A supplier to machine builders needs a small integrated servo motor: motor, position feedback, amplifier and motion controller in one case, with a pinion on the shaft. Builders bolt it into labelling, feeding and pick-and-place machines, where it drives a light carriage along a rack. They have no cabinet space for a separate drive. Units stand side by side, so there is room only above and behind. The racks and the cable sets exist already and stay as they are.

The machine provides the fuse, braking shunt and stop circuit. The shaft may coast when the supply is cut. Travel ends are sensed by switches wired to the unit.

| Need | Target or limit |
|---|---|
| Volume | 1,500 a year |
| Mounting | NEMA 17: 42 mm square, four M3 on a 31 mm square, pilot 22 × 2 mm, shaft 5 × 24 mm |
| Room | 42 mm wide; 110 mm behind the mounting face; 70 mm high without the cable plugs, nothing below the square |
| Mass | 0.7 kg at most, with pinion |
| Torque | 0.2 N m continuous, 0.4 N m peak |
| Speed | 7,900 rpm unloaded at 48 V |
| Supply | 24 to 48 V DC; 200 W at rated torque |
| Load on the shaft at the rack | 30 N across, 13 N along |
| Rack | module 1, 20°; pitch line 12.75 mm from the shaft's axis; 75.4 mm of travel a turn |
| Position reading | steps of 0.05 mm or finer at the rack |
| Cables | 7W2 D-sub for supply and RS-232; DA-15 for seven 5 V signals and the position output; hoods 16.5 mm thick, both plugged at once |
| Surroundings | dry room up to 40 °C, on an aluminium plate at least 150 mm square |

## Design

**What the rack asks of the shaft**

A travel of 75.4 mm a turn means a working radius of 75.4 / 2π = 12 mm. Peak torque then gives 0.4 / 0.012 = 33.3 N along the rack. At 20° the tooth force is 33.3 / cos 20° = 35.5 N, which is more than the 30 N in the brief. I size shaft and bearings for 35.5 N. At rated torque the force is only 17.7 N.

**Direct drive**

A 3:1 gearbox would let a smaller motor do the work, but that motor would have to turn at 23,700 rpm, and the gears would add play at the rack. Direct drive needs 0.2 N m from a rotor 18.2 mm across in a stack 30.1 mm long. That is a shear of about 13 kPa in the air gap, reasonable if the winding can shed its heat into the case. The motor drives the pinion directly.

**The connectors decide the layout**

A D-sub of this size has a flange 39.2 mm long. A 42 mm square case with 2 mm walls is 38 mm inside, so the connectors must lie lengthwise. Behind the motor they would add 39 mm to a unit that is already 96 mm long, and the limit is 110 mm. I put them above the motor, where they cost height instead: the case becomes 58.5 mm high.

The two connectors stand 16.8 mm apart, so 16.5 mm hoods fit together. The controller board lies under them. The power board stands upright behind the motor, and a 26-pin header joins the two.

**Six teeth, eight poles, 32 turns**

The stator has six wound teeth in star and a yoke 1.85 mm thick. Eight poles keep the yoke near 1.2 T by estimate. Four poles would send about twice the flux through it and saturate it. The sheets are 0.35 mm M270-35A, because the field alternates at 7,900 / 60 × 4 = 527 Hz.

Speed and peak torque pull the number of turns in opposite directions. With 32 turns of 0.65 mm wire I estimate a peak back-EMF of 0.0578 V s/rad cold and 0.0537 hot; on average 0.955 of it counts, for speed and torque alike.

- Speed: 45.4 V usable / (0.955 × 0.0578) = 822 rad/s, about 7,850 rpm.
- Peak: 8 A × 0.955 × 0.0537 − 0.01 drag = 0.40 N m.
- Continuous: 4.1 A × 0.955 × 0.0537 − 0.01 = 0.20 N m.

One turn fewer would reach about 8,100 rpm, but give only 0.39 N m at 8 A, which is all the phase plug bears, and 0.19 N m at 4.1 A. I keep the 32 turns, and the controller advances the commutation by 20° electrical near top speed: 7,850 / cos 20° = 8,350 rpm. Both torques only just reach their targets on an estimated back-EMF, so a hot sample must confirm them. Neighbouring coils leave 1.4 mm between them in the slot, and a trial winding must show that the needle has room there.

**A rotor that needs no clocking**

Shaft and core are one piece of 420 stainless steel, which is magnetic. One neodymium ring is bonded on blank and magnetised afterwards, with a 15° skew against cogging. Its hoop stress at full speed is 7,500 kg/m³ × (827 rad/s × 0.0091 m)² = 0.4 MPa, against a strength of about 80 MPa, so it needs no sleeve. The ring overhangs the stack by 4.9 mm, and three Hall latches read it there for commutation.

**Bearings and end load**

The pinion's middle is 21.4 mm ahead of the front bearing's middle, and the bearings are 58.5 mm apart. A force of 35.5 N puts 48 N on the front bearing and 13 N on the rear one. With preload and end load the 626 sees about 90 N and lasts (2,340 / 90)³ = 17,600 million turns; the 625 lasts as long. The 5 mm shaft bends most where it leaves the mounting face: 35.5 × 16.4 / 12.2 = 48 MPa. The corner there may double it; 420 bears about 250 MPa in fatigue.

The front bearing is bonded in the flange between a shoulder and a circlip. The rear one slides under a 20 N wave washer, which takes up thermal growth. A 13 N push towards the rear stays below that preload, so the shaft doesn't lift off its seat.

**The pinion**

Module 1 and 75.4 mm a turn fix 24 teeth, with a pitch radius of 12 mm. The rack stands at 12.75 mm, so the profile shift is 0.75. Twenty-five teeth with less shift would reach the same line but travel 78.5 mm a turn. The pinion is C45 steel, turned and hobbed. An M4 set screw passes through a tooth gap onto a flat, because the 4.2 mm hub is too short for it. The teeth it cuts into keep 8.6 mm of face, at about 10 MPa.

**A case in four sections**

Flange, body, rear cover and end plate stack along the shaft. Body and cover have constant sections, so each is sawn from its own 6063 extrusion: about 76 m and 44 m a year. Casting would need draft along the bore and the bay. The flange and the rear bearing carrier are milled from 6061. The flange's pilot and bearing seat are cut in one clamping, and so are the carrier's spigot and seat, so that each pair runs true. The end plate is laser-cut. Laminations are stamped and the end insulators moulded.

Four M3 × 60 tie screws clamp carrier, body and flange. They share the flange's through threads with the machine's screws and end 9 mm behind the mounting face. The machine's screws must stop short of that.

**Getting the heat out**

At 4.1 A the hot winding loses 4.1² × 0.78 Ω = 13.1 W. The stack is bonded into the body, and the flange passes the heat to the machine. The power transistors sit over an aluminium bar that four side screws draw against the cover's wall. The bridge stops at 120 °C in the winding or 85 °C on the power board.

**Feedback, boards and leads**

A bought 500-line disc and read head sit behind the carrier, which locates the head on two studs. They give 2,000 counts a turn. Three phase wires and six Hall wires pass the carrier through notches clear of the disc and end in keyed plugs. No lead crosses the turning joint. The boards are drawn bare, without transistors or Hall latches yet.

**Order of assembly and service**

The wound stator is bonded into the body from the front, clocked by the Hall board's tab in a keyway. The flange follows with the rotor, guided on a jig against the magnet's pull. Then come carrier, tie screws and disc. The controller board slides in low on two ledges, and two long screws draw its connectors up into their windows. Read head, power board and plugs follow. The cover slides on, and the side screws pull the heat bar to its wall. Only then are the board screws tightened through the open end. The end plate closes the case and the pinion goes on last.

For service, end plate, side screws and cover come off and expose the power board and plugs; the encoder lies in front of that board. The bonded stator is replaced together with the body.

**Check against the brief**

- Volume: not shown; the processes suit 1,500 a year, but winding and assembly times must be worked out.
- Mounting: met; the pilot is 21.97 mm and the shaft 4.99 mm.
- Room: met; 42 mm wide, 96 mm behind the face, 63.1 mm high over the indicator, nothing below the square. The width may have no plus tolerance.
- Mass: met at an estimated 0.61 kg.
- Continuous torque: to be tested; 0.20 N m by calculation, with nothing to spare until the sample is measured.
- Peak torque: to be tested; 0.40 N m by calculation when hot, again with nothing to spare, which the sample must confirm too.
- Speed: to be tested; about 8,350 rpm is available with the advanced timing (7,850 without it) and the controller holds 7,900. At 24 V expect about half.
- Supply: to be tested; 48 V × 4.1 A = 197 W leaves no margin: the electronics take at least 3 W more, so the controller must cap the input.
- Shaft load: met at 30 N and 13 N by the sums above. Full peak torque on the rack gives 35.5 N, above that rating, so it is for short accelerations only, and the buyer has yet to agree.
- Rack: met; 12 + 0.75 = 12.75 mm, and 24π = 75.4 mm a turn.
- Position reading: met; 75.4 / 2,000 = 0.038 mm.
- Cables: hoods met, with 0.3 mm between them; limit switches use the DA-15. Pinouts must be checked against the existing sets.
- Surroundings: to be tested. For one motor alone on the plate I estimate 72 °C at the case, 101 °C in the winding and 80 °C on the power board; motors side by side on a shared plate will run hotter. With only 5 °C left on the board, the row must be worked out and the heat bar's path improved. The hot case needs a warning mark. Without the plate, in still air, the cut-out would act at rated torque.

Two more points stay open. The 27.5 mm pinion can't pass a 22 mm pilot hole, so the builder takes it off to mount the motor. The case has no seals. The buyer must be asked about both.

There is no brake, so a vertical load drops when the supply is cut or the bridge stops. The unit must not drive an upright rack until the carriage has a spring-applied brake that closes in both cases.

Please hold back every unit until the trial winding has succeeded and a sample with the advanced timing has reached both torques and the speed.

design.py (build123d, millimetres) builds the pieces and their assembly, and ends with product, the parts list, where each made piece names the folder of its shop programs. Its other words: bodies: what moves as one, the first standing still; joins: how the copies of a body hold; joints: a tree, each at 0 in the pose drawn; cables: drawn only; order: each copy with the way it comes from, and how far; show: about six seconds of the product at work; stands: false if it is held, hung or bolted down; mounted: what a wall, door or bench holds; in_place: wound, tied or threaded where it sits; yearly: how many are made in a year; spec: the ratings, loads, sizes and flows of such a product; drives: what moves each axis; tools: tool points with their payload. Part 1 of 2:

FILE: design.py
"""Integrated servo motor, NEMA 17: brushless motor, encoder, amplifier and controller in one case, with a pinion.

The shaft lies along x, and the mounting face is x = 0. A piece that sits round the shaft is built along its own z,
with u (across) and v (up) measured from the shaft's axis. Names that end in _X are stations behind the mounting face.
"""
import math

from build123d import *


# Case
WIDTH, HEIGHT, CORNER = 42, 58.5, 6
HALF = WIDTH / 2  # also the height of the shaft
TOP = HEIGHT - HALF
MIDDLE = HEIGHT / 2 - HALF
FLANGE_L, STEP_X, BODY_L, COVER_L, PLATE_T = 14.5, 9.8, 50.5, 29.5, 1.5
COVER_X = FLANGE_L + BODY_L
PLATE_X = COVER_X + COVER_L
PLATE_EDGE_R = 1
GROOVE_W, GROOVE_DEEP, GROOVE_V = 2.3, 0.8, (-12.5, -8.2, 8.2, 12.5)  # the same on the far side
SEAM = 0.2  # edge break where the sections meet
WALL, LEAD_IN, WIDE_LEAD_IN, SPIGOT_PLAY = 2, 0.3, 0.6, 0.04
INSIDE, INSIDE_R = HALF - WALL, 3

# NEMA 17 face: pilot 22 x 2, four M3 on a 31 square, shaft 5 x 24
PILOT_D, PILOT_H, PILOT_PLAY, BOLT_SQUARE, SHAFT_D, SHAFT_OUT = 22, 2, 0.03, 31, 5, 24
BOLTS = [(a * BOLT_SQUARE / 2, b * BOLT_SQUARE / 2) for a, b in ((1, 1), (-1, 1), (-1, -1), (1, -1))]

# Screws, all set with thread locker; the countersunk ones are ISO 7046
M2, M2_5, M3, M4 = 2, 2.5, 3, 4
PITCH = {M2: 0.4, M2_5: 0.45, M3: 0.5, M4: 0.7}
CLEAR = {M2_5: 3, M3: 3.4}
HEAD_D, CONE_D = {M2_5: 4.5, M3: 5.3}, {M2_5: 5.5, M3: 6.3}  # a head, and its cone carried on to the face
SINK_D = {M2_5: 4.8, M3: 5.6}  # a stepped sink that closes round the head
SIDE_X, SIDE_PITCH, SIDE_L, SIDE_TURNS = 72, 12.9, 6, (45, 18, 20, 25)
SIDE_V = [MIDDLE + (k - 1.5) * SIDE_PITCH for k in range(4)]
TIE_L, COVER_SCREW_L, COVER_THREAD = 60, 35, 5.5
UPPER_PORT, LOWER_PORT, PORT_R, PORT_BLEND = (17.2, 33.4), (9, -17.7), 2.85, 0.4  # bosses of the cover screws
PORTS = [(side * u, v) for u, v in (UPPER_PORT, LOWER_PORT) for side in (-1, 1)]
DOWEL_D, DOWEL_L, DOWEL_IN, DOWEL_AT = 2, 6, 3.5, (16.4, -11.5)  # clocks flange and carrier, captive between blind holes
DOWEL_HOLE, DOWEL_DEEP = 2.05, 3

# Pinion: it runs with any stock rack or wheel of module 1 and 20 degrees (ISO 53); a rack's pitch line lies 12.75 from the axis and moves 75.4 a turn
TEETH, PRESSURE_ANGLE, BACKLASH = 24, 20, 0.08
MODULE, SHIFT = 1, 0.75  # the hobs are metric, and the shift gives 24 teeth their outside of 27.5
PINION_D = MODULE * (TEETH + 2 + 2 * SHIFT)
PINION_X, FACE_W, HUB_D, HUB_L, TOOTH_CHAMFER, HUB_BLEND = -23.4, 14, 20.6, 4.2, 0.4, 0.8
SET_SCREW_L, SET_SCREW_TURN, SET_SCREW_SINK = 6, 201.5, 5.4
FLAT_DEEP, FLAT_L = 0.5, 15

# Stator: six teeth, 32 turns on each, in star
STATOR_D, STATOR_BORE, STACK_X, SHEET_T, SHEETS, SLOTS = 36, 19, 22.5, 0.35, 86, 6
STACK_L = SHEET_T * SHEETS  # stacked to this height within one sheet, whatever the count; 2 is free between insulator and flange
STACK_END = STACK_X + STACK_L
TOOTH_W, SHOE_V, SLOT_OPEN, YOKE_V, SLOT_APEX, SLOT_FLOOR_R, SLOT_R = 4.4, 10.5, 2, 15.7, 16.9, 12, 0.4
GLUE_GAP, STACK_GAP = 0.04, 0.1  # on the diameter of a bonded seat: turned, and stamped
PIN_R, PIN_D, PIN_L, PIN_HOLE = 16, 1.5, 1.4, 1.6  # stacking holes, which also locate the insulators
LINER_T, LINER_CUFF, LINER_LIP = 0.2, 0.4, 2.2
CAP_T, CAP_R, INSULATOR_D, INSULATOR_BORE, DRAFT = 1.2, 0.8, 34.8, 19.2, 1
LIP_V, LIP_W, LIP_H, FOOT_R = 9.62, 6, 4.4, 0.3
POST_V, POST_W, POST_BEVEL, POST_H = (15.2, 17.15), 5.2, 0.7, 4.5
TERMINAL_U, TERMINAL_V, TERMINAL_D, TERMINAL_IN = 1.6, 16.1, 0.7, 3  # two pins in each rear post take the coil's ends
KNURL_RIBS, KNURL_H, KNURL_L = 4, 0.07, 2  # only the ribs of a pin's star knurl cut into the post, so its thin wall isn't stretched
COLLAR_D, COLLAR_T, COLLAR_H = 1.3, 0.4, 6.4  # the Hall board lies on the pins' collars
TERMINALS = [(side * TERMINAL_U, TERMINAL_V) for side in (1, -1)]
WIRE_D, WIRE_PITCH, FIRST_U, FIRST_V, FIRST_R = 0.65, 0.7, 2.75, 11.05, 1.15
LAYERS = ((5, 0), (0.5, 4.5), (5, 0), (0.5, 4.5), (5, 1), (1.5, 4.5), (4, 3))  # first and last place of each layer, in pitches from FIRST_V
LAYER_RISE = WIRE_PITCH * math.sin(math.radians(60))  # each layer lies in the grooves of the one below

# Rotor: eight poles, which keep teeth and yoke under 1.3 T. One ring is bonded on blank and then magnetised on the shaft, so nothing has to be clocked.
POLES = 8
AIR_GAP, CORE_D, MAGNET_L = 0.4, 13, 35
MAGNET_GAP = 0.2  # on the diameter: flexible epoxy with 0.1 glass beads, cured at 80 C, takes up the core's growth
SKEW = 360 / math.lcm(POLES, SLOTS)  # the poles twist by one cogging pitch along the stack, and run straight on in the overhang
LATCH_TURN = SKEW / 2  # the overhang leads the stack's mean by this, and so do the Hall latches: their timing is neutral, and the controller advances it by 20 degrees electrical near top speed
MAGNET_D = STATOR_BORE - 2 * AIR_GAP
CORE_END = STACK_X + MAGNET_L  # the magnet overhangs the stack, for the Hall latches
NECK_D, SEAT_CONE, RING_D, RING_L, TAIL_D, TAIL_X = 8, 1, 16.5, 2, 4, 76
SHAFT_PLAY, BEARING_GRIP, SEAT_PLAY = 0.01, 0.004, 0.02  # g6, k5 and H7
HARD_HRC = 50  # the drive end and the front bearing's seat are induction hardened; the core and its shoulders stay soft

# Bearings: bore, inner ring, shield, outside, width. Only the inner rings are pressed, which takes 3 to 8 um of the C3 clearance of 8 to 23.
FRONT_BEARING, FRONT_X = (6, 10.2, 10.8, 19, 6), 2  # 626-2Z/C3
REAR_BEARING, REAR_X = (5, 8.5, 9.1, 16, 5), 61  # 625-2Z/C3
BALL_SHARE, RACE_DEEP, RACE_PLAY = 0.25, 0.4, 0.03  # a ball's radius as a share of the width
SHIM_BORE, SHIM_D, SHIM_T = 13, 18.9, 0.2  # DIN 988, picked from 0.1, 0.2 and 0.3 to take up the end play
CLIP_T, CLIP_GROOVE, CLIP_SLOT, CLIP_B, CLIP_LUG, CLIP_HOLE, CLIP_GAP = 1, 20, 1.1, 2.2, 4.1, 2, 5  # DIN 472
CLIP_X = FRONT_X - SHIM_T - CLIP_T
WAVE_D, WAVE_BORE, WAVE_T, WAVE_H, WAVE_FREE, WAVE_BITE = 15.6, 12.8, 0.2, 0.9, 1.9, 0.2  # 20 N at WAVE_H; drawn WAVE_BITE into its seat

# Inside of flange, body and carrier
SPIGOT_L, SHOULDER_D, RECESS_D, RECESS_X = 1.5, 16, 33, 10.5
RAW_BORE, REAR_BORE, BAY_FLOOR, BAY_ROOF, BAY_BOSS_U = 34.6, 35.4, 19.1, 33.5, 15
LEDGE_U, LEDGE_V = 17.4, 21.2  # the controller board slides in on these ledges until the flange stops it under the windows
KEYWAY_W, KEYWAY_V, KEY_PLAY = 3.2, -19, 0.4  # a tab of the Hall board runs in it and clocks the stator
CARRIER_T, CARRIER_PLAY, CARRIER_SPIGOT, SPIGOT_FLAT = 4, 0.25, 3, 12.5  # the controller board slides out over its top edge
BOSS_D, BOSS_L, TAIL_HOLE = 20, 4.5, 10
FRONT_SEAT, REAR_SEAT = FRONT_BEARING[3] + SEAT_PLAY, REAR_BEARING[3] + SEAT_PLAY
PHASE_NOTCH_W, PHASE_NOTCH_V, HALL_NOTCH_W, HALL_NOTCH_U, NOTCH_R = 24.4, -13.5, 10.5, 11, 3.2
CARRIER_END = COVER_X + CARRIER_T

# Encoder: 500 lines on an optical radius of 11
DISC_D, DISC_T, DISC_HUB_D, DISC_HUB_L, DISC_HUB_X, DISC_SCREW_L = 25.4, 0.2, 11, 4.8, 69.8, 3  # the hub stops on the shaft's shoulder
HEAD_W, HEAD_V, HEAD_H, HEAD_NOSE, HEAD_SLOT = 26.7, (9.2, 24.4), 10.2, 3, (4.8, 6.6)
HEAD_HOLES, HEAD_HOLE_D, HEAD_SEAT, HEAD_SEAT_D, HEAD_SCREW_L = [(-10.45, 14.7), (10.45, 14.7)], 2.7, 8.8, 5, 12
STUDS, STUD_D, STUD_H, RECESS_PLAY, RECESS_DEEP = [(-8.6, 11.4), (8.6, 11.4)], 2.4, 0.5, 0.04, 2.2  # they stand in the head's aligning recesses
ENCODER_PITCH, ENCODER_V, ENCODER_PIN, ENCODER_SOCKET_H = 2.54, 25.8, 0.6, 3.5
ENCODER_PINS = [((k - 2) * ENCODER_PITCH, ENCODER_V) for k in range(5)]  # they pass through wide holes in the power board, and spring to its socket behind
ENCODER_TAILS = [(u, v - ENCODER_PITCH) for u, v in ENCODER_PINS]

# D-subs, shell size A (IEC 60807): 7W2 for supply and RS-232, DA-15 for inputs and outputs
DSUB_X, POST_PITCH, POST_AF, POST_TALL = 36.7, 33.3, 4.75, 4.75
DSUB_Y = 8.4  # the DA-15 stands behind the 7W2; stock hoods up to 16.5 thick go on side by side
DSUB_FLANGE, DSUB_H, DSUB_BLOCK, DSUB_BUSH, DSUB_TAIL = (39.2, 12.5, 0.8), 4, (26, 9.6), 5.5, 3
MALE_SHELL, FEMALE_SHELL, SHELL_T, SHELL_R, D_ANGLE = (26.05, 9.15), (24.7, 7.9), 0.4, 2.6, 10
MALE_SHELL_H, FEMALE_SHELL_H = 5.9, 6.2  # above the flange; they pass under the bay's roof as the controller slides in
DSUB_PITCH, DSUB_ROWS, DSUB_PIN, POWER_PITCH, POWER_PIN, POWER_TAIL = 2.77, 2.84, 1, 13.7, 3.6, 2.4
UNC_4_40, UNC_PITCH, POST_STUD, POST_THREAD, POST_HOLE = 2.84, 0.635, 4.75, 3.75, 3.1
PANEL_T, WELL, WELL_R, WINDOW, WINDOW_R = 1.5, (41, 34), 3.2, (27, 10.2), 2.8  # well that thins the roof for the plugs
PANEL_V = BAY_ROOF + PANEL_T
POSTS = [(-POST_PITCH / 2, 0), (POST_PITCH / 2, 0)]
POWER_CONTACTS = [(-POWER_PITCH / 2, 0), (POWER_PITCH / 2, 0)]
SERIAL_CONTACTS = [((k - (n - 1) / 2) * DSUB_PITCH, y) for n, y in ((2, DSUB_ROWS / 2), (3, -DSUB_ROWS / 2)) for k in range(n)]
IO_CONTACTS = [(((n - 1) / 2 - k) * DSUB_PITCH, y) for n, y in ((8, DSUB_ROWS / 2), (7, -DSUB_ROWS / 2)) for k in range(n)]
LENS_X, LENS_Y, LENS_D, LENS_H = 62, -7, 5, 4.6
LENS_STEM_D, LENS_STEM_L = 3, TOP - BAY_ROOF  # it ends flush with the roof, so that the D-subs pass under it

# Heat bar, pad and spacers
BAR_T, BAR_L, BAR_GAP, PAD_L, PAD_T, PAD_SEAT = 5, 43.6, 0.4, 31, 0.5, 0.4
SPACER_L, SPACER_AF, SPACER_STUD, SPACER_THREAD, SPACERS = 12, 4, 3, 5, [(11, -11), (16.3, 9.5)]
POWER_X = CARRIER_END + SPACER_L
BAR_W, BAR_U = SPACER_L - BAR_GAP, BAR_T / 2 - INSIDE
BAR_SCREW_PITCH, BAR_THREAD, BOARD_SCREW_L = 38, 5, 6
BOARD_HOLE = 2.6  # lets the board find its header, and the bar be set to the cover's wall
BAR_SCREWS = [(BAR_U + 0.3, MIDDLE + side * BAR_SCREW_PITCH / 2) for side in (-1, 1)]

# Boards and their connectors
BOARD_T, BOARD_R, BOARD_HALF, NECK_HALF, SOLDER_TAIL = 1.6, 0.8, 18.6, 13.4, 1
CONTROL_FRONT_X, CONTROL_NECK_X = 14.7, 64.5
CONTROL_Z = HALF + BAY_ROOF - DSUB_H - BOARD_T
POWER_BOTTOM, POWER_SHOULDER, POWER_TOP, POWER_NOTCH_U = -13.7, 30, 34.5, 15.6
HALL_T, HALL_D, HALL_BORE = 1, 34.8, 17.6
HALL_X = STACK_END + COLLAR_H
LINK_WAYS, LINK_PITCH, LINK_PIN, LINK_BAR, LINK_SETBACK, LINK_SOCKET_H = 13, 2, 0.5, 1.5, 2.6, 4.3  # 2 x 13 header
LINK_GAP = 0.4  # the power board seats on its spacers before the socket meets the header
LINK_X, LINK_V = POWER_X - LINK_SOCKET_H - LINK_GAP, BAY_ROOF - DSUB_H + LINK_PITCH
LINK_U = [(k - (LINK_WAYS - 1) / 2) * LINK_PITCH for k in range(LINK_WAYS)]
LINK_FEET = [(-LINK_SETBACK - row * LINK_PITCH, u) for u in LINK_U for row in (1, 0)]
LINK_PINS = [(u, LINK_V + side * LINK_PITCH / 2) for u in LINK_U for side in (1, -1)]
PHASE_PITCH, PHASE_WIRE, PHASE_WIRE_V, PHASE_MOUTH_V = 2.5, 1.3, -15.2, -4
PHASE_SOCKET, PHASE_PLUG_OUT, PHASE_PEG, PHASE_FOOT = (8.5, 8.6, 4.8), 7, 3.25, 10.43  # Molex Nano-Fit
HALL_PITCH, HALL_WIRE, HALL_PAD_U, HALL_WIRE_U, HALL_MOUTH_U = 1.5, 0.8, 12.3, 17.2, 12.8
HALL_SOCKET, HALL_PLUG_OUT = (11.9, 6, 3.7), 1.5  # JST ZH
CONTACT_GRIP = 0.02  # a socket is this much closer than its pin or plug
PHASE_U = [(k - 1) * PHASE_PITCH for k in range(3)]
HALL_V = [(k - 2.5) * HALL_PITCH for k in range(6)]
DRILL = {"terminal": 0.9, "phase wire": 1.1, "hall wire": 0.6, "link": 0.8, "encoder tail": 0.9, "encoder pin": 1.6,
         "phase pin": 1.2, "phase peg": 1.7, "d-sub": 1, "power": 2.7}

UP, DOWN = (Align.CENTER, Align.CENTER, Align.MIN), (Align.CENTER, Align.CENTER, Align.MAX)


def turned(u, v, angle):
    a = math.radians(angle)
    return u * math.cos(a) - v * math.sin(a), u * math.sin(a) + v * math.cos(a)


def on_tooth(k, across, out):
    """A point beside tooth k, which points along +u for k = 0."""
    return turned(across, out, k * 360 / SLOTS - 90)


def rounded_outline(corners):
    """A face through corners (u, v, radius)."""
    with BuildSketch() as outline:
        with BuildLine():
            Polyline([c[:2] for c in corners], close=True)
        make_face()
        for u, v, radius in corners:
            if radius:
                fillet(outline.vertices().sort_by_distance((u, v, 0))[0], radius)
    return outline.sketch


def mirrored(half):
    """The corners of a symmetric outline, anticlockwise, from those of its +u half."""
    return half + [(-u, v, r) for u, v, r in half[::-1] if u]


def case_corners(top=TOP):
    return mirrored([(HALF, -HALF, CORNER), (HALF, top, CORNER)])


def roof_corners(roof, u):
    """The upper +u corner of a room, round the boss of a cover screw, which reaches in to u."""
    v = UPPER_PORT[1] - PORT_R
    return [(INSIDE, v, PORT_BLEND), (u, v, PORT_R - PORT_BLEND), (u, roof, PORT_BLEND)]


def cover_room_corners():
    u, v = LOWER_PORT[0], LOWER_PORT[1] + PORT_R
    boss = [(u - PORT_R, -INSIDE, PORT_BLEND), (u - PORT_R, v, PORT_R - 0.1), (u + PORT_R, v, PORT_R - 0.1), (u + PORT_R, -INSIDE, PORT_BLEND)]
    return mirrored(boss + [(INSIDE, -INSIDE, INSIDE_R)] + roof_corners(TOP - WALL, UPPER_PORT[0] - PORT_R))


def bay_corners():
    ledge = [(LEDGE_U, BAY_FLOOR, PORT_BLEND), (LEDGE_U, LEDGE_V, PORT_BLEND), (INSIDE, LEDGE_V, PORT_BLEND)]
    return mirrored(ledge + roof_corners(BAY_ROOF, BAY_BOSS_U))


def keyway_corners():
    return mirrored([(KEYWAY_W / 2, KEYWAY_V, PORT_BLEND), (KEYWAY_W / 2, 0, 0)])


def d_corners(size, radius):
    """The D of a D-sub, its wide side toward +y."""
    (length, width), lean = size, math.radians(D_ANGLE)
    wide = length / 2 - radius + radius / math.tan(math.pi / 4 - lean / 2)
    return mirrored([(wide - width * math.tan(lean), -width / 2, radius), (wide, width / 2, radius)])


def carrier_corners():
    edge, r = INSIDE - CARRIER_PLAY, INSIDE_R - CARRIER_PLAY
    low, side = PHASE_NOTCH_W / 2, HALL_NOTCH_W / 2
    half = [(low, PHASE_NOTCH_V, NOTCH_R), (low, -edge, PORT_BLEND), (edge, -edge, r), (edge, edge, r)]
    notch = [(edge, -side, PORT_BLEND), (HALL_NOTCH_U, -side, NOTCH_R), (HALL_NOTCH_U, side, NOTCH_R), (edge, side, PORT_BLEND)]
    return half[:3] + notch + mirrored(half)[3:]


def slot_corners(mouth=STATOR_BORE / 2 - 1):
    """One slot, which lies along +v; it opens into the bore and ends at v = mouth."""
    pitch = math.radians(180 / SLOTS)
    beside = lambda across, out: turned(-across, out, -180 / SLOTS)
    tip = (SHOE_V * math.sin(pitch) - SLOT_OPEN / 2) / math.cos(pitch)
    return mirrored([(SLOT_OPEN / 2, mouth, 0), (*beside(tip, SHOE_V), SLOT_R), (*beside(TOOTH_W / 2, SHOE_V), SLOT_R),
                     (*beside(TOOTH_W / 2, YOKE_V), SLOT_R), (0, SLOT_APEX, SLOT_FLOOR_R)])


def liner_corners():
    """The liner's outer face, from one lip round the slot to the other."""
    lip = turned(-TOOTH_W / 2 - LINER_LIP, SHOE_V, -180 / SLOTS)
    return mirrored([(*lip, 0)] + slot_corners()[2:5])


def bent_path(corners):
    """Straights and arcs through corners (point, radius): a list of (start, end) and (start, middle, end)."""
    points, path = [Vector(p) for p, _ in corners], []
    last = points[0]
    for before, here, after, (_, radius) in zip(points, points[1:], points[2:], corners[1:]):
        a, b = (before - here).normalized(), (after - here).normalized()
        half = math.acos(a.dot(b)) / 2
        reach = radius / math.tan(half)
        crown = here + (a + b).normalized() * (radius / math.sin(half) - radius)
        path += [(last, here + a * reach), (here + a * reach, crown, here + b * reach)]
        last = here + b * reach
    return path + [(last, points[-1])]


def coil_corners():
    """The wire's way round a tooth that points along +v: it steps on and climbs across the front end, and each end is hooked round its pin."""
    places = []
    for layer, (first, last) in enumerate(LAYERS):
        way = 1 if last > first else -1
        places += [(layer, FIRST_V + (first + way * k) * WIRE_PITCH) for k in range(round(abs(last - first)) + 1)]
    clear, hook, level = CAP_T + FIRST_U - TOOTH_W / 2 - LINER_T, (TERMINAL_D + WIRE_D) / 2, STACK_L + POST_H + WIRE_PITCH / 2
    corner = lambda side, layer, v, z: ((side * (FIRST_U + layer * LAYER_RISE), v, z), FIRST_R + layer * LAYER_RISE)
    tie = lambda side: [((side * u, TERMINAL_V + dv, level), hook) for u, dv in
                        ((FIRST_U, -hook), (TERMINAL_U - hook, -hook), (TERMINAL_U - hook, hook), (TERMINAL_U + hook / 2, hook))]
    corners = tie(1)[::-1] + [((FIRST_U, TERMINAL_V - hook, STACK_L + clear + hook), FIRST_R), ((FIRST_U, places[0][1], STACK_L + LINER_CUFF), FIRST_R)]
    for before, here in zip(places, places[1:]):
        front = -clear - (before[0] + here[0]) * WIRE_PITCH  # the layers cross here, and each climbing turn lies between two of them
        rear = STACK_L + clear + here[0] * LAYER_RISE
        corners += [corner(1, *before, front), corner(-1, *here, front), corner(-1, *here, rear), corner(1, *here, rear)]
    (u, v, _), _ = corners[-2]
    return corners[:-2] + [((u, v, level), FIRST_R)] + tie(-1)


def shaft_steps():
    """Each diameter of the shaft, with the station where it ends."""
    return [(SHAFT_D - SHAFT_PLAY, FRONT_X - 2 * SEAT_CONE), (FRONT_BEARING[0] + BEARING_GRIP, FRONT_X + FRONT_BEARING[4]), (NECK_D - GLUE_GAP, STACK_X),
            (CORE_D - MAGNET_GAP, CORE_END), (NECK_D - GLUE_GAP, REAR_X), (REAR_BEARING[0] + BEARING_GRIP, REAR_X + REAR_BEARING[4] + 1),
            (SHAFT_D - SHAFT_PLAY, DISC_HUB_X), (TAIL_D - SHAFT_PLAY, TAIL_X)]


def rims(part, z, diameter):
    """The round edges of that diameter about the axis, at height z."""
    return [e for e in part.edges().filter_by(GeomType.CIRCLE) if abs(e.radius - diameter / 2) < 1e-4 and (e.arc_center - Vector(0, 0, z)).length < 1e-4]


def stepped_sink(d, depth):
    """The room for a countersunk screw that lies flush with z = 0."""
    rim, hole, cone = SINK_D[d] / 2, CLEAR[d] / 2, CONE_D[d] / 2
    with BuildPart() as room:
        with BuildSketch(Plane.XZ):
            Polygon((0, 0), (0, -depth), (hole, -depth), (hole, hole - cone), (rim, rim - cone), (rim, 0), align=None)
        revolve(axis=Axis.Z)
    return room.part


# Made pieces

def make_front_flange():
    seat_end, back = FRONT_X + FRONT_BEARING[4], FLANGE_L + SPIGOT_L
    with BuildPart() as flange:
        with BuildSketch():
            RectangleRounded(WIDTH, WIDTH, CORNER)
        extrude(amount=STEP_X)
        with BuildSketch(Plane.XY.offset(STEP_X)), Locations((0, MIDDLE)):
            RectangleRounded(WIDTH, HEIGHT, CORNER)  # the wall that closes the bay
        extrude(amount=FLANGE_L - STEP_X)
        chamfer(flange.edges().group_by(Axis.Z)[0] + flange.edges().group_by(Axis.Z)[-1], SEAM)
        Cylinder((PILOT_D - PILOT_PLAY) / 2, PILOT_H, align=DOWN)
        with Locations((0, 0, FLANGE_L)):
            Cylinder((STATOR_D - SPIGOT_PLAY) / 2, SPIGOT_L, align=UP)
        with Locations((0, 0, seat_end)):
            Cylinder(FRONT_SEAT / 2, seat_end + PILOT_H, align=DOWN, mode=Mode.SUBTRACT)
            Cylinder(SHOULDER_D / 2, FLANGE_L, align=UP, mode=Mode.SUBTRACT)
        with Locations((0, 0, CLIP_X)):
            Cylinder(CLIP_GROOVE / 2, CLIP_SLOT, align=UP, mode=Mode.SUBTRACT)
        with Locations((0, 0, RECESS_X)):
            Cylinder(RECESS_D / 2, FLANGE_L, align=UP, mode=Mode.SUBTRACT)
        chamfer(flange.edges().group_by(Axis.Z)[0] + rims(flange, back, STATOR_D - SPIGOT_PLAY), LEAD_IN)
        with Locations(*BOLTS):
            Hole(M3 / 2)  # tapped through: the machine's screws from the front, the tie screws from behind
        with Locations((*DOWEL_AT, FLANGE_L)):
            Hole(DOWEL_HOLE / 2, DOWEL_DEEP)
    return flange.part


def body_section():
    """The extrusion: motor bore with its keyway, bay, grooves and the holes of the tie screws."""
    with BuildSketch() as section:
        add(rounded_outline(case_corners()))
        add(rounded_outline(bay_corners()), mode=Mode.SUBTRACT)
        Circle(RAW_BORE / 2, mode=Mode.SUBTRACT)
        add(rounded_outline(keyway_corners()), mode=Mode.SUBTRACT)
        with Locations(*[(side * HALF, v) for side in (-1, 1) for v in GROOVE_V]):
            Rectangle(2 * GROOVE_DEEP, GROOVE_W, mode=Mode.SUBTRACT)
        with Locations(*BOLTS):
            Circle(CLEAR[M3] / 2, mode=Mode.SUBTRACT)
    return section.sketch


def make_body():
    roof = Plane(origin=(0, TOP, DSUB_X - FLANGE_L), x_dir=(0, 0, 1), z_dir=(0, 1, 0))
    with BuildPart() as body:
        extrude(body_section(), amount=BODY_L)
        Cylinder(REAR_BORE / 2, BODY_L, align=UP, mode=Mode.SUBTRACT)
        Cylinder(STATOR_D / 2, STACK_END - FLANGE_L, align=UP, mode=Mode.SUBTRACT)  # its shoulder stops the stator
        for z, diameter, way in ((0, STATOR_D, 0), (BODY_L, REAR_BORE, 180)):
            with Locations(Pos(0, 0, z) * Rot(way, 0, 0)):
                Cone(diameter / 2 + LEAD_IN, diameter / 2 - LEAD_IN, 2 * LEAD_IN, align=UP, mode=Mode.SUBTRACT)  # lead-in
        with Locations(*[(u, v, BODY_L) for u, v in PORTS]):
            Hole(M2_5 / 2, COVER_THREAD)
        with Locations((*DOWEL_AT, 0), (*DOWEL_AT, BODY_L)):
            Hole(DOWEL_D / 2, DOWEL_IN)
        with BuildSketch(roof):
            RectangleRounded(*WELL, WELL_R)
        extrude(amount=PANEL_V - TOP, mode=Mode.SUBTRACT)
        with BuildSketch(roof):
            with Locations((0, -DSUB_Y), (0, DSUB_Y)):
                add(rounded_outline(d_corners(WINDOW, WINDOW_R)))
                with Locations(*POSTS):
                    Circle(POST_HOLE / 2)
            with Locations((LENS_X - DSUB_X, LENS_Y)):
                Circle(LENS_STEM_D / 2)
        extrude(amount=BAY_ROOF - TOP, mode=Mode.SUBTRACT)
        ceiling = body.faces().filter_by(Plane.XZ).sort_by_distance((0, BAY_ROOF, BODY_L / 2))[0]
        chamfer([edge for window in ceiling.inner_wires().sort_by(SortBy.LENGTH)[-2:] for edge in window.edges()], LEAD_IN)  # the shells enter from below
    return body.part


def cover_section():
    with BuildSketch() as section:
        add(rounded_outline(case_corners()))
        add(rounded_outline(cover_room_corners()), mode=Mode.SUBTRACT)
        with Locations(*PORTS):
            Circle(CLEAR[M2_5] / 2, mode=Mode.SUBTRACT)
    return section.sketch


def make_rear_cover():
    with BuildPart() as cover:
        extrude(cover_section(), amount=COVER_L)
        front, rear = cover.faces().sort_by(Axis.Z)[0], cover.faces().sort_by(Axis.Z)[-1]
        chamfer(front.outer_wire().edges() + rear.outer_wire().edges(), SEAM)
        mouth = cover.faces().sort_by(Axis.Z)[0].inner_wires().sort_by(SortBy.LENGTH)[-1]
        chamfer(mouth.edges(), WIDE_LEAD_IN)
        with Locations(*[Plane(origin=(-HALF, v, SIDE_X - COVER_X), z_dir=(-1, 0, 0)) for v in SIDE_V]):
            add(stepped_sink(M3, WALL), mode=Mode.SUBTRACT)
    return cover.part


def make_end_plate():
    with BuildPart() as plate:
        extrude(rounded_outline(case_corners()), amount=PLATE_T)
        fillet(plate.edges().group_by(Axis.Z)[-1], PLATE_EDGE_R)
        with Locations(*[(u, v, PLATE_T) for u, v in PORTS]):
            add(stepped_sink(M2_5, PLATE_T), mode=Mode.SUBTRACT)
    return plate.part


def make_bearing_carrier():
    floor, spigot_d = REAR_X + REAR_BEARING[4] + WAVE_H - COVER_X, REAR_BORE - SPIGOT_PLAY
    with BuildPart() as carrier:
        Cylinder(spigot_d / 2, CARRIER_SPIGOT, align=DOWN)
        chamfer(carrier.edges().group_by(Axis.Z)[0], LEAD_IN)
        split(bisect_by=Plane.XZ.offset(-SPIGOT_FLAT), keep=Keep.TOP)  # room behind the read head's screws
        extrude(rounded_outline(carrier_corners()), amount=BOSS_L, dir=(0, 0, -1), mode=Mode.INTERSECT)
        extrude(rounded_outline(carrier_corners()), amount=CARRIER_T)
        Cylinder(BOSS_D / 2, BOSS_L, align=DOWN)
        with Locations((0, 0, floor)):
            Cylinder(REAR_SEAT / 2, floor + BOSS_L, align=DOWN, mode=Mode.SUBTRACT)  # the outer ring slides here
        Hole(TAIL_HOLE / 2)
        chamfer(rims(carrier, -BOSS_L, REAR_SEAT), LEAD_IN)
        with Locations(*[(u, v, CARRIER_T) for u, v in BOLTS]):
            CounterSinkHole(CLEAR[M3] / 2, CONE_D[M3] / 2, counter_sink_angle=90)
        for places, diameter in ((HEAD_HOLES, M2_5), (SPACERS, M2)):
            with Locations(*places):
                Hole(diameter / 2)
        with Locations(DOWEL_AT):
            Cylinder(DOWEL_HOLE / 2, DOWEL_DEEP, align=UP, mode=Mode.SUBTRACT)
        with Locations(*[(u, v, CARRIER_T) for u, v in STUDS]):
            Cylinder(STUD_D / 2, STUD_H, align=UP)
    return carrier.part


def make_heat_bar():
    """The power board lies on z = 0, and the cover's wall on the -x face."""
    with BuildPart() as bar:
        Box(BAR_T, BAR_L, BAR_W, align=DOWN)
        chamfer(bar.edges().group_by(Axis.Z)[-1].sort_by(Axis.X)[0], WIDE_LEAD_IN)  # the cover slides on over this edge
        Box(BAR_T, PAD_L, PAD_SEAT, align=DOWN, mode=Mode.SUBTRACT)
        with Locations(*[(u - BAR_U, v - MIDDLE) for u, v in BAR_SCREWS]):
            Hole(M2 / 2, BAR_THREAD)
        with Locations(*[Plane(origin=(0, v - MIDDLE, SIDE_X - POWER_X), z_dir=(-1, 0, 0)) for v in SIDE_V]):
            Hole(M3 / 2)
    return bar.part


def make_thermal_pad():
    with BuildPart() as pad:
        with BuildSketch():
            RectangleRounded(BAR_T - PAD_T, PAD_L - 2 * PAD_T, PAD_T)
        extrude(amount=PAD_T)
    return pad.part


def make_shaft():
    """Shaft and rotor core in one; its z is the station."""
    steps = shaft_steps()
    starts = [-SHAFT_OUT, steps[0][1] + SEAT_CONE] + [end for _, end in steps[1:]]  # a cone leads the front bearing onto its seat
    outline = [(0, -SHAFT_OUT)] + [(diameter / 2, z) for (diameter, end), start in zip(steps, starts) for z in (start, end)]
    with BuildPart() as shaft:
        with BuildSketch(Plane.XZ):
            Polygon(*outline, (0, TAIL_X), align=None)
        revolve(axis=Axis.Z)
        corners = [(steps[k][0], starts[k]) for k in (0, 2, 3)] + [steps[k] for k in (3, 4, 7)]
        chamfer([e for d, z in corners for e in rims(shaft, z, d)], LEAD_IN)
        with Locations((SHAFT_D / 2 - FLAT_DEEP, 0, -SHAFT_OUT)):
            Box(SHAFT_D, SHAFT_D, FLAT_L, align=(Align.MIN, Align.CENTER, Align.MIN), mode=Mode.SUBTRACT)
    return shaft.part


def make_balance_ring():
    with BuildPart() as ring:
        Cylinder(RING_D / 2, RING_L, align=UP)
        Hole(NECK_D / 2)
        chamfer(ring.edges().group_by(Axis.Z)[-1], LEAD_IN)  # this face lies on the core
    return ring.part


def tooth_gap():
    """The gap between two involute teeth, about +x."""
    pitch_r, alpha = MODULE * TEETH / 2, math.radians(PRESSURE_ANGLE)
    base, root, past = pitch_r * math.cos(alpha), pitch_r - (1.25 - SHIFT) * MODULE, PINION_D / 2 + 0.2
    involute = lambda r: math.tan(math.acos(base / r)) - math.acos(base / r)
    half = lambda r: math.degrees(((math.pi / 2 - 2 * SHIFT * math.tan(alpha)) * MODULE + BACKLASH) / (2 * pitch_r) - involute(pitch_r) + involute(r))
    flank = [turned(r, 0, half(r)) for r in (root + (past - root) * (k / 7) ** 1.5 for k in range(8))]
    with BuildSketch() as gap:
        with BuildLine():
            Line((root, 0), flank[0])
            Spline(*flank)
            Polyline(flank[-1], (past + MODULE, 0))
            mirror(about=Plane.XZ)
        make_face()
        fillet([v for v in gap.vertices() if abs(v.X - flank[0][0]) < 1e-6], 0.3 * MODULE)
    return gap.sketch


def make_pinion():
    """The set screw lies along +x, in a tooth gap."""
    with BuildPart() as pinion:
        Cylinder(PINION_D / 2, FACE_W, align=UP)
        chamfer(pinion.edges().filter_by(GeomType.CIRCLE), TOOTH_CHAMFER)
        Cylinder(HUB_D / 2, FACE_W + HUB_L, align=UP)
        fillet(rims(pinion, FACE_W, HUB_D), HUB_BLEND)
        Hole(SHAFT_D / 2)
        chamfer(rims(pinion, 0, SHAFT_D) + pinion.edges().group_by(Axis.Z)[-1], LEAD_IN)
        with BuildSketch(), PolarLocations(0, TEETH):
            add(tooth_gap())
        extrude(amount=FACE_W, mode=Mode.SUBTRACT)
        with Locations(Plane(origin=(PINION_D / 2, 0, FACE_W / 2), z_dir=(1, 0, 0))):
            CounterSinkHole(M4 / 2, SET_SCREW_SINK / 2, PINION_D / 2, counter_sink_angle=90)
    return pinion.part


def core_section(outside, bore):
    """Yoke and teeth; tooth 0 points along +u."""
    with BuildSketch() as section:
        Circle(outside / 2)
        Circle(bore / 2, mode=Mode.SUBTRACT)
        with PolarLocations(0, SLOTS):
            add(rounded_outline(slot_corners()), mode=Mode.SUBTRACT)
    return section.sketch


def make_lamination():
    with BuildPart() as lamination:
        extrude(core_section(STATOR_D - STACK_GAP, STATOR_BORE), amount=SHEET_T)
        with PolarLocations(PIN_R, 2):
            Hole(PIN_HOLE / 2)
    return lamination.part


def make_end_insulator():
    """It lies on the stack with z = 0. Lips and posts keep the end turns in; at the rear the posts hold the terminal pins."""
    (inner, outer), side = POST_V, POST_W / 2
    with BuildPart() as insulator:
        extrude(core_section(INSULATOR_D, INSULATOR_BORE), amount=CAP_T)
        with BuildSketch(Plane.YZ.offset(SHOE_V + SLOT_R)):
            with Locations((0, CAP_T)):
                Rectangle(TOOTH_W + CAP_R, 2 * CAP_R)
            RectangleRounded(TOOTH_W, 2 * CAP_T, CAP_R, mode=Mode.SUBTRACT)
        rounding = extrude(amount=inner - FOOT_R - SHOE_V - SLOT_R, mode=Mode.PRIVATE)
        with PolarLocations(0, SLOTS):
            add(rounding, mode=Mode.SUBTRACT)  # the wire bends over these edges
        with BuildSketch(Plane.XY.offset(CAP_T)), PolarLocations((LIP_V + SHOE_V) / 2, SLOTS):
            Rectangle(SHOE_V - LIP_V, LIP_W)
        extrude(amount=LIP_H - CAP_T, taper=DRAFT)
        with BuildSketch(Plane.XY.offset(CAP_T)), PolarLocations(0, SLOTS, -90):
            add(rounded_outline(mirrored([(side - POST_BEVEL, inner, FOOT_R), (side, inner + POST_BEVEL, FOOT_R), (side, outer, FOOT_R)])))
        extrude(amount=POST_H - CAP_T, taper=DRAFT)
        with Locations(*[(*on_tooth(k, *place), POST_H) for k in range(SLOTS) for place in TERMINALS]):
            Hole(TERMINAL_D / 2, TERMINAL_IN)
        with PolarLocations(PIN_R, 2):
            Cylinder(PIN_D / 2, PIN_L, align=DOWN)
    return insulator.part


def make_slot_liner():
    """It lies in the slot along +v."""
    way = bent_path([((u, v, 0), r) for u, v, r in liner_corners()])
    with BuildPart() as liner:
        with BuildLine() as outer:
            for points in way:
                (Line if len(points) == 2 else ThreePointArc)(*points)
        start, heading = way[0][0], (way[0][1] - way[0][0]).normalized()
        with BuildSketch(Plane(origin=start, x_dir=Vector(0, 0, 1).cross(heading), z_dir=heading)):
            Rectangle(LINER_T, STACK_L + 2 * LINER_CUFF, align=(Align.MIN, Align.MIN))
        sweep(path=outer.wire())
    return liner.part


def make_coil():
    way = [points for points in bent_path(coil_corners()) if (points[-1] - points[0]).length > 1e-4]
    path = Wire([Edge.make_line(*points) if len(points) == 2 else Edge.make_three_point_arc(*points) for points in way])
    with BuildPart() as coil:
        with BuildSketch(Plane(origin=way[0][0], z_dir=way[0][1] - way[0][0])):
            Circle(WIRE_D / 2)
        sweep(path=path)
    return coil.part


def bare_board(corners, holes):
    with BuildPart() as board:
        extrude(rounded_outline(corners), amount=BOARD_T)
        for places, diameter in holes:
            with Locations(*places):
                Hole(diameter / 2)
    return board.part


def controller_corners():
    """Its x is the station."""
    half = [(CONTROL_FRONT_X, -BOARD_HALF), (CONTROL_NECK_X, -BOARD_HALF), (CONTROL_NECK_X, -NECK_HALF), (LINK_X, -NECK_HALF)]
    return [(x, y, BOARD_R) for x, y in half + [(x, -y) for x, y in half[::-1]]]


def make_controller_board():
    near, far = (lambda places: [(DSUB_X + x, y - DSUB_Y) for x, y in places]), (lambda places: [(DSUB_X + x, y + DSUB_Y) for x, y in places])
    return bare_board(controller_corners(), [(near(SERIAL_CONTACTS) + far(IO_CONTACTS), DRILL["d-sub"]), (near(POWER_CONTACTS), DRILL["power"]),
                                             (near(POSTS) + far(POSTS), POST_HOLE), ([(LINK_X + x, y) for x, y in LINK_FEET], DRILL["link"])])


def power_corners():
    half = [(BOARD_HALF, POWER_BOTTOM, BOARD_R), (BOARD_HALF, POWER_SHOULDER, BOARD_R), (NECK_HALF, POWER_SHOULDER, BOARD_R), (NECK_HALF, POWER_TOP, BOARD_R)]
    side = HALL_NOTCH_W / 2
    notch = [(BOARD_HALF, -side, BOARD_R), (POWER_NOTCH_U, -side, BOARD_R), (POWER_NOTCH_U, side, BOARD_R), (BOARD_HALF, side, BOARD_R)]
    return half[:1] + notch + mirrored(half)[1:]


def make_power_board():
    return bare_board(power_corners(), [(BAR_SCREWS + SPACERS, BOARD_HOLE), (LINK_PINS, DRILL["link"]),
                                        (ENCODER_PINS, DRILL["encoder pin"]), (ENCODER_TAILS, DRILL["encoder tail"]),
                                        ([(u, PHASE_MOUTH_V + PHASE_FOOT) for u in PHASE_U], DRILL["phase pin"]),
                                        ([(u, PHASE_MOUTH_V + PHASE_PEG) for u in PHASE_U[::2]], DRILL["phase peg"])])


def hall_outline():
    with BuildSketch() as outline:
        Circle(HALL_D / 2)
        RectangleRounded(KEYWAY_W - KEY_PLAY, -KEYWAY_V - KEY_PLAY, BOARD_R, align=(Align.CENTER, Align.MAX))  # the key tab
        fillet([v for v in outline.vertices() if v.Y < 0 and abs(math.hypot(v.X, v.Y) - HALL_D / 2) < 1e-4], 0.5)
        Circle(HALL_BORE / 2, mode=Mode.SUBTRACT)
    return outline.sketch


def make_hall_board():
    with BuildPart() as board:
        extrude(hall_outline(), amount=HALL_T)
        for places, kind in (([on_tooth(k, *place) for k in range(SLOTS) for place in TERMINALS], "terminal"),
                             ([(u, PHASE_WIRE_V) for u in PHASE_U], "phase wire"), ([(HALL_PAD_U, v) for v in HALL_V], "hall wire")):
            with Locations(*places):
                Hole(DRILL[kind] / 2)
    return board.part


# Bought pieces, to their catalogue sizes

def plain_ring(bore, outside, width, edge=0):
    with BuildPart() as ring:
        Cylinder(outside / 2, width, align=UP)
        if edge:
            chamfer(ring.edges().filter_by(GeomType.CIRCLE), edge)
        if bore:
            Hole(bore / 2)
    return ring.part


def ball_row(bearing, play=0):
    """The room that the balls sweep."""
    _, inner, _, _, width = bearing
    with BuildPart() as row, Locations((0, 0, width / 2)):
        Torus(inner / 2 + BALL_SHARE * width - RACE_DEEP, BALL_SHARE * width + play)
    return row.part


def make_inner_ring(bearing):
    with BuildPart() as ring:
        add(plain_ring(bearing[0], bearing[1], bearing[4]))
        add(ball_row(bearing, RACE_PLAY), mode=Mode.SUBTRACT)  # deep groove
    return ring.part


def make_outer_ring(bearing):
    """With its shields and balls."""
    with BuildPart() as ring:
        add(plain_ring(bearing[2], bearing[3], bearing[4], LEAD_IN))
        add(ball_row(bearing))
    return ring.part


def make_magnet_ring():
    return plain_ring(CORE_D, MAGNET_D, MAGNET_L, SEAM)


def make_shim():
    return plain_ring(SHIM_BORE, SHIM_D, SHIM_T)


def make_dowel():
    return plain_ring(0, DOWEL_D, DOWEL_L, DOWEL_D / 10)


def make_terminal_pin():
    """The top of its post is z = 0."""
    with BuildPart() as pin:
        Cylinder(TERMINAL_D / 2, TERMINAL_IN, align=DOWN)
        Cylinder(TERMINAL_D / 2, COLLAR_H - POST_H + HALL_T + SOLDER_TAIL / 2, align=UP)
        chamfer(pin.edges().group_by(Axis.Z)[0] + pin.edges().group_by(Axis.Z)[-1], TERMINAL_D / 3)
        with Locations((0, 0, COLLAR_H - POST_H)):
            Cylinder(COLLAR_D / 2, COLLAR_T, align=DOWN)
        with BuildSketch(), PolarLocations(TERMINAL_D / 2, KNURL_RIBS):
            RegularPolygon(KNURL_H, 3)
        extrude(amount=-KNURL_L)
    return pin.part


def make_circlip():
    outer = CLIP_GROOVE / 2
    reach, across = outer - CLIP_LUG + CLIP_HOLE, CLIP_GAP / 2 + CLIP_HOLE
    turn = math.asin(across / reach)
    with BuildPart() as ring:
        with BuildSketch() as flat:
            Circle(outer + CLIP_B)
            with Locations((0, -0.2 * CLIP_B)):
                Circle(outer - 0.8 * CLIP_B, mode=Mode.SUBTRACT)
            with Locations(Rot(0, 0, math.degrees(turn))), Locations((-CLIP_GAP / 4, -outer)):
                Rectangle(2 * CLIP_HOLE + CLIP_GAP / 2, 2 * CLIP_LUG)
            mirror(about=Plane.YZ)
            Circle(outer, mode=Mode.INTERSECT)
            Rectangle(CLIP_GAP, 2 * outer, align=(Align.CENTER, Align.MAX), mode=Mode.SUBTRACT)
            fillet(flat.vertices(), 0.2 * CLIP_B)
            with Locations(*[(side * across, -reach * math.cos(turn)) for side in (-1, 1)]):
                Circle(CLIP_HOLE / 2, mode=Mode.SUBTRACT)
        extrude(amount=CLIP_T)
    return ring.part


def make_wave_washer():
    wave = (WAVE_H + WAVE_BITE - WAVE_T) / 2
    edge = lambda d: Edge.make_spline([(*turned(d / 2, 0, a), wave + wave * math.cos(math.radians(3 * a))) for a in range(0, 360, 10)], periodic=True)
    with BuildPart() as washer:
        extrude(Face.make_surface_from_curves(edge(WAVE_BORE), edge(WAVE_D)), amount=WAVE_T, dir=(0, 0, 1))
    return washer.part


def make_countersunk_screw(d, length):
    head, cone = HEAD_D[d] / 2, CONE_D[d] / 2
    with BuildPart() as screw:
        with BuildSketch(Plane.XZ):
            Polygon((0, 0), (0, -length), (0.4 * d, -length), (d / 2, 0.1 * d - length), (d / 2, d / 2 - cone), (head, head - cone), (head, 0), align=None)
        revolve(axis=Axis.Z)
        with BuildSketch(Plane.XZ):
            Polygon((-0.55 * d, 0), (-0.15 * d, -0.6 * d), (0.15 * d, -0.6 * d), (0.55 * d, 0), align=None)
        wing = extrude(amount=0.13 * d, both=True, mode=Mode.PRIVATE)
        with PolarLocations(0, 2, angular_range=180):
            add(wing, mode=Mode.SUBTRACT)  # cross recess
        Cone(0.1 * d, 0.28 * d, 0.6 * d, align=DOWN, mode=Mode.SUBTRACT)
    return screw.part


def make_cap_screw(d, length):
    head, key = {M2: (3.8, 1.5), M2_5: (4.5, 2)}[d]
    with BuildPart() as screw:
        Cylinder(head / 2, d, align=UP)
        Cylinder(d / 2, length, align=DOWN)
        chamfer(screw.edges().group_by(Axis.Z)[0] + screw.edges().group_by(Axis.Z)[-1], 0.1 * d)
        with BuildSketch(Plane.XY.offset(d)):
            RegularPolygon(key / 2, 6, major_radius=False)
        extrude(amount=-0.55 * d, mode=Mode.SUBTRACT)
    return screw.part


def make_set_screw(d, length):
    with BuildPart() as screw:
        Cylinder(d / 2, length, align=DOWN)
        chamfer(screw.edges().group_by(Axis.Z)[0], 0.12 * d)
        with BuildSketch():
            RegularPolygon(d / 4, 6, major_radius=False)
        extrude(amount=-0.39 * length, mode=Mode.SUBTRACT)
    return screw.part

def hexagon_post(flats, length, d, stud, thread):
    with BuildPart() as post:
        Cylinder(0.59 * flats, length, align=UP)
        chamfer(post.edges().filter_by(GeomType.CIRCLE), 0.08 * flats)
        with BuildSketch():
            RegularPolygon(flats / 2, 6, major_radius=False)
        extrude(amount=length, mode=Mode.INTERSECT)
        Cylinder(d / 2, stud, align=DOWN)
        chamfer(post.edges().group_by(Axis.Z)[0], 0.1 * d)
        with Locations((0, 0, length)):
            Hole(d / 2, thread)
    return post.part


def make_spacer():
    return hexagon_post(SPACER_AF, SPACER_L, M2, SPACER_STUD, SPACER_THREAD)


def make_jack_post():
    return hexagon_post(POST_AF, POST_TALL, UNC_4_40, POST_STUD, POST_THREAD)


def d_sub(shell, height, hollow, contacts):
    """It stands on the board with z = 0. Contacts: places, diameter in the shell, diameter of the tail."""
    length, width, sheet = DSUB_FLANGE
    with BuildPart() as connector:
        Box(*DSUB_BLOCK, DSUB_H - sheet, align=UP)
        with BuildSketch(Plane.XY.offset(DSUB_H)):
            RectangleRounded(length, width, sheet)
        extrude(amount=-sheet)
        with Locations(*POSTS):
            Cylinder(DSUB_BUSH / 2, DSUB_H, align=UP)
            Cylinder(DSUB_BUSH / 4, BOARD_T + SOLDER_TAIL, align=DOWN)  # board lock
        with Locations(*[(x, y, DSUB_H) for x, y in POSTS]):
            Hole(UNC_4_40 / 2, POST_THREAD)
        with BuildSketch(Plane.XY.offset(DSUB_H)):
            add(rounded_outline(d_corners(shell, SHELL_R)))
            if hollow:
                offset(amount=-SHELL_T, mode=Mode.SUBTRACT)
        extrude(amount=height)
        for places, pin, tail in contacts:
            with Locations(*places):
                Cylinder(tail / 2, DSUB_TAIL, align=DOWN)
            with Locations(*[(x, y, DSUB_H) for x, y in places]):
                Cylinder(pin / 2, height - 2 * SHELL_T * hollow, align=UP, mode=Mode.ADD if hollow else Mode.SUBTRACT)
    return connector.part


def make_power_connector():
    return d_sub(MALE_SHELL, MALE_SHELL_H, True, [(POWER_CONTACTS, POWER_PIN, POWER_TAIL), (SERIAL_CONTACTS, DSUB_PIN, 0.7 * DSUB_PIN)])


def make_io_connector():
    return d_sub(FEMALE_SHELL, FEMALE_SHELL_H, False, [(IO_CONTACTS, 1.2 * DSUB_PIN, 0.7 * DSUB_PIN)])


def make_indicator_lens():
    with BuildPart() as lens:
        Cylinder(LENS_D / 2, LENS_H - LENS_D / 2, align=UP)
        with Locations((0, 0, LENS_H - LENS_D / 2)):
            Sphere(LENS_D / 2, arc_size1=0, align=UP)
        Cylinder((LENS_STEM_D - GLUE_GAP) / 2, LENS_STEM_L, align=DOWN)
        chamfer(lens.edges().group_by(Axis.Z)[0], LEAD_IN)
    return lens.part


def make_encoder_disc():
    with BuildPart() as disc:
        Cylinder(DISC_HUB_D / 2, DISC_HUB_L + 1, align=UP)
        with Locations((0, 0, DISC_HUB_L)):
            Cylinder(DISC_D / 2, DISC_T, align=UP)
        Hole(TAIL_D / 2)
        chamfer(rims(disc, 0, TAIL_D), SEAM)
        with Locations(Plane(origin=(DISC_HUB_D / 2, 0, DISC_HUB_L / 2), z_dir=(1, 0, 0))):
            Hole(M2_5 / 2, DISC_HUB_D / 2)
    return disc.part


def make_read_head():
    (nose, back), (low, high) = HEAD_V, HEAD_SLOT
    with BuildPart() as head:
        extrude(rounded_outline(mirrored([(HEAD_W / 2 - HEAD_NOSE, nose, 0), (HEAD_W / 2, nose + HEAD_NOSE, 0), (HEAD_W / 2, back, 0)])), amount=HEAD_H)
        with Locations((0, 0, low)):
            Box(HEAD_W, DISC_D + 1, high - low, align=UP, mode=Mode.SUBTRACT)  # the disc runs between emitter and detector
        with Locations(*[(u, v, HEAD_H) for u, v in HEAD_HOLES]):
            CounterBoreHole(HEAD_HOLE_D / 2, HEAD_SEAT_D / 2, HEAD_H - HEAD_SEAT)
        with Locations(*STUDS):
            Cylinder((STUD_D + RECESS_PLAY) / 2, RECESS_DEEP, align=UP, mode=Mode.SUBTRACT)
        with Locations(*[(u, v + ENCODER_PIN / 2, low / 2) for u, v in ENCODER_PINS]):  # pins, bent back
            Box(ENCODER_PIN, ENCODER_V - back + ENCODER_PIN, ENCODER_PIN, align=(Align.CENTER, Align.MAX, Align.MIN))
            Box(ENCODER_PIN, ENCODER_PIN, SPACER_L + BOARD_T + ENCODER_SOCKET_H - 1 - low / 2, align=(Align.CENTER, Align.MAX, Align.MIN))
    return head.part


def make_link_socket():
    """It hangs under the board's z = 0, with its tails through the board."""
    with BuildPart() as socket:
        with Locations(*LINK_PINS):
            Box(LINK_PITCH, LINK_PITCH, LINK_SOCKET_H, align=DOWN)
            Cylinder(LINK_PIN / 2, BOARD_T + SOLDER_TAIL, align=UP)
        with Locations(*[(u, v, -LINK_SOCKET_H) for u, v in LINK_PINS]):
            Box(LINK_PIN - CONTACT_GRIP, LINK_PIN - CONTACT_GRIP, LINK_SOCKET_H - 0.4, align=UP, mode=Mode.SUBTRACT)
    return socket.part


def make_encoder_socket():
    """Bottom entry: it stands on the board with z = 0, and the pins come up through the board into its funnels."""
    with BuildPart() as socket:
        with Locations(*ENCODER_PINS, *ENCODER_TAILS):
            Box(ENCODER_PITCH, ENCODER_PITCH, ENCODER_SOCKET_H, align=UP)
        with Locations(*ENCODER_TAILS):
            Cylinder(ENCODER_PIN / 2, BOARD_T + SOLDER_TAIL, align=DOWN)
        with Locations(*ENCODER_PINS):
            Box(ENCODER_PIN - CONTACT_GRIP, ENCODER_PIN - CONTACT_GRIP, ENCODER_SOCKET_H, align=UP, mode=Mode.SUBTRACT)
            Cone(DRILL["encoder pin"] / 2, ENCODER_PIN / 4, ENCODER_PIN, align=UP, mode=Mode.SUBTRACT)
    return socket.part


def make_link_header():
    """Angled header; it stands on the board's rear edge, x = 0."""
    with BuildPart() as header:
        Box(LINK_BAR, LINK_WAYS * LINK_PITCH, 2 * LINK_PITCH, align=(Align.MAX, Align.CENTER, Align.MIN))
        for row in (0, 1):
            foot, level = -LINK_SETBACK - row * LINK_PITCH, (row + 0.5) * LINK_PITCH
            with Locations(*[(foot - LINK_PIN / 2, u, level + LINK_PIN / 2) for u in LINK_U]):
                corner = (Align.MIN, Align.CENTER, Align.MAX)
                Box(LINK_SOCKET_H - 0.5 - foot, LINK_PIN, LINK_PIN, align=corner)
                Box(LINK_PIN, LINK_PIN, level + BOARD_T + SOLDER_TAIL, align=corner)
    return header.part


def plug_nose(size, play):
    """The keyed section of a plug, for the socket of that size whose mouth is y = 0."""
    width, _, height = size
    with BuildSketch(Plane.XZ) as nose:
        with Locations((0, height / 2)):
            Rectangle(width - 1.6 + play, height - 1.6 + play)
        with Locations((width / 4, height - 0.8)):
            Rectangle(1 + play, 0.8 + play)  # key
    return nose.sketch


def keyed_plug(size, out):
    with BuildPart() as plug:
        extrude(plug_nose(size, 0), amount=0.7 * size[1], dir=(0, 1, 0))
        with Locations((0, 0, size[2] / 2)):
            Box(size[0] - 0.8, out, size[2] - 0.6, align=(Align.CENTER, Align.MAX, Align.CENTER))
    return plug.part


def make_hall_socket():
    with BuildPart() as socket:
        Box(*HALL_SOCKET, align=(Align.CENTER, Align.MIN, Align.MIN))
        extrude(plug_nose(HALL_SOCKET, -CONTACT_GRIP), amount=0.7 * HALL_SOCKET[1], dir=(0, 1, 0), mode=Mode.SUBTRACT)
    return socket.part


def make_phase_socket():
    _, depth, height = PHASE_SOCKET
    with BuildPart() as socket:
        Box(*PHASE_SOCKET, align=(Align.CENTER, Align.MIN, Align.MIN))
        extrude(plug_nose(PHASE_SOCKET, -CONTACT_GRIP), amount=0.7 * depth, dir=(0, 1, 0), mode=Mode.SUBTRACT)
        with Locations(*[(u, PHASE_PEG) for u in PHASE_U[::2]]):
            Cylinder(0.8, BOARD_T, align=DOWN)
        with Locations(*[(u, PHASE_FOOT + 0.35, height / 2) for u in PHASE_U]):
            corner = (Align.CENTER, Align.MAX, Align.MAX)
            Box(0.7, PHASE_FOOT - depth + 1, 0.7, align=corner)
            Box(0.7, 0.7, height / 2 + BOARD_T + SOLDER_TAIL, align=corner)
    return socket.part


def make_hall_plug():
    return keyed_plug(HALL_SOCKET, HALL_PLUG_OUT)


def make_phase_plug():
    return keyed_plug(PHASE_SOCKET, PHASE_PLUG_OUT)


def at(x, u=0, v=0, turn=0):
    """The place of a piece whose z lies along the shaft, at station x."""
    return Location(Plane(origin=(x, u, HALF + v), x_dir=(0, 1, 0), z_dir=(1, 0, 0))) * Rot(0, 0, turn)


FLIP, RADIAL = Rot(0, 180, 0), Rot(0, 90, 0)
POWER_FACE, CONTROL_FACE = POWER_X + BOARD_T, CONTROL_Z + BOARD_T
SET_SCREW_R = SHAFT_D / 2 - FLAT_DEEP

if __name__ == "__main__":
    lamination, insulator, liner, coil = make_lamination(), make_end_insulator(), make_slot_liner(), make_coil()
    terminal, ring, dowel, post, spacer = make_terminal_pin(), make_balance_ring(), make_dowel(), make_jack_post(), make_spacer()
    side_screw, tie_screw, cover_screw = make_countersunk_screw(M3, SIDE_L), make_countersunk_screw(M3, TIE_L), make_countersunk_screw(M2_5, COVER_SCREW_L)
    head_screw, board_screw = make_cap_screw(M2_5, HEAD_SCREW_L), make_cap_screw(M2, BOARD_SCREW_L)
    phase_place, hall_place = at(POWER_FACE, 0, PHASE_MOUTH_V), at(POWER_FACE, HALL_MOUTH_U, 0, 90)
    assembly = Compound(children=[
        at(FLANGE_L) * make_body(),  # Body-1
        at(0) * make_front_flange(),  # Front flange-1
        at(COVER_X) * make_bearing_carrier(),  # Bearing carrier-1
        at(COVER_X) * make_rear_cover(),  # Rear cover-1
        at(PLATE_X) * make_end_plate(),  # End plate-1
        *[at(x, *DOWEL_AT) * dowel for x in (FLANGE_L + DOWEL_IN - DOWEL_L, COVER_X - DOWEL_IN)],  # Dowel
        *[at(CARRIER_END, u, v) * tie_screw for u, v in BOLTS],  # Tie screw
        *[at(PLATE_X + PLATE_T, u, v) * cover_screw for u, v in PORTS],  # Cover screw
        *[Pos(SIDE_X, -HALF, HALF + v) * Rot(90, 0, turn) * side_screw for v, turn in zip(SIDE_V, SIDE_TURNS)],  # Side screw
        *[at(STACK_X + k * SHEET_T) * lamination for k in range(SHEETS)],  # Lamination
        *[at(STACK_X - LINER_CUFF, turn=k * 360 / SLOTS) * liner for k in range(SLOTS)],  # Slot liner
        *[place * insulator for place in (at(STACK_X) * FLIP, at(STACK_END))],  # End insulator
        *[at(STACK_END + POST_H, *on_tooth(k, *place)) * terminal for k in range(SLOTS) for place in TERMINALS],  # Terminal pin
        *[at(STACK_X, turn=k * 360 / SLOTS - 90) * coil for k in range(SLOTS)],  # Coil
        at(HALL_X) * make_hall_board(),  # Hall board-1
        at(0, turn=SET_SCREW_TURN) * make_shaft(),  # Shaft-1
        at(STACK_X) * make_magnet_ring(),  # Magnet ring-1
        *[place * ring for place in (at(STACK_X - RING_L), at(CORE_END + RING_L) * FLIP)],  # Balance ring
        at(FRONT_X) * make_inner_ring(FRONT_BEARING),  # Front bearing inner-1
        at(FRONT_X) * make_outer_ring(FRONT_BEARING),  # Front bearing outer-1
        at(FRONT_X - SHIM_T) * make_shim(),  # Shim-1
        at(CLIP_X) * make_circlip(),  # Circlip-1
        at(REAR_X) * make_inner_ring(REAR_BEARING),  # Rear bearing inner-1
        at(REAR_X) * make_outer_ring(REAR_BEARING),  # Rear bearing outer-1
        at(REAR_X + REAR_BEARING[4]) * make_wave_washer(),  # Wave washer-1
        at(PINION_X, turn=SET_SCREW_TURN) * make_pinion(),  # Pinion-1
        at(PINION_X + FACE_W / 2, turn=SET_SCREW_TURN) * Pos(SET_SCREW_R + SET_SCREW_L, 0, 0) * RADIAL * make_set_screw(M4, SET_SCREW_L),  # Pinion set screw-1
        at(DISC_HUB_X, turn=180) * make_encoder_disc(),  # Encoder disc-1
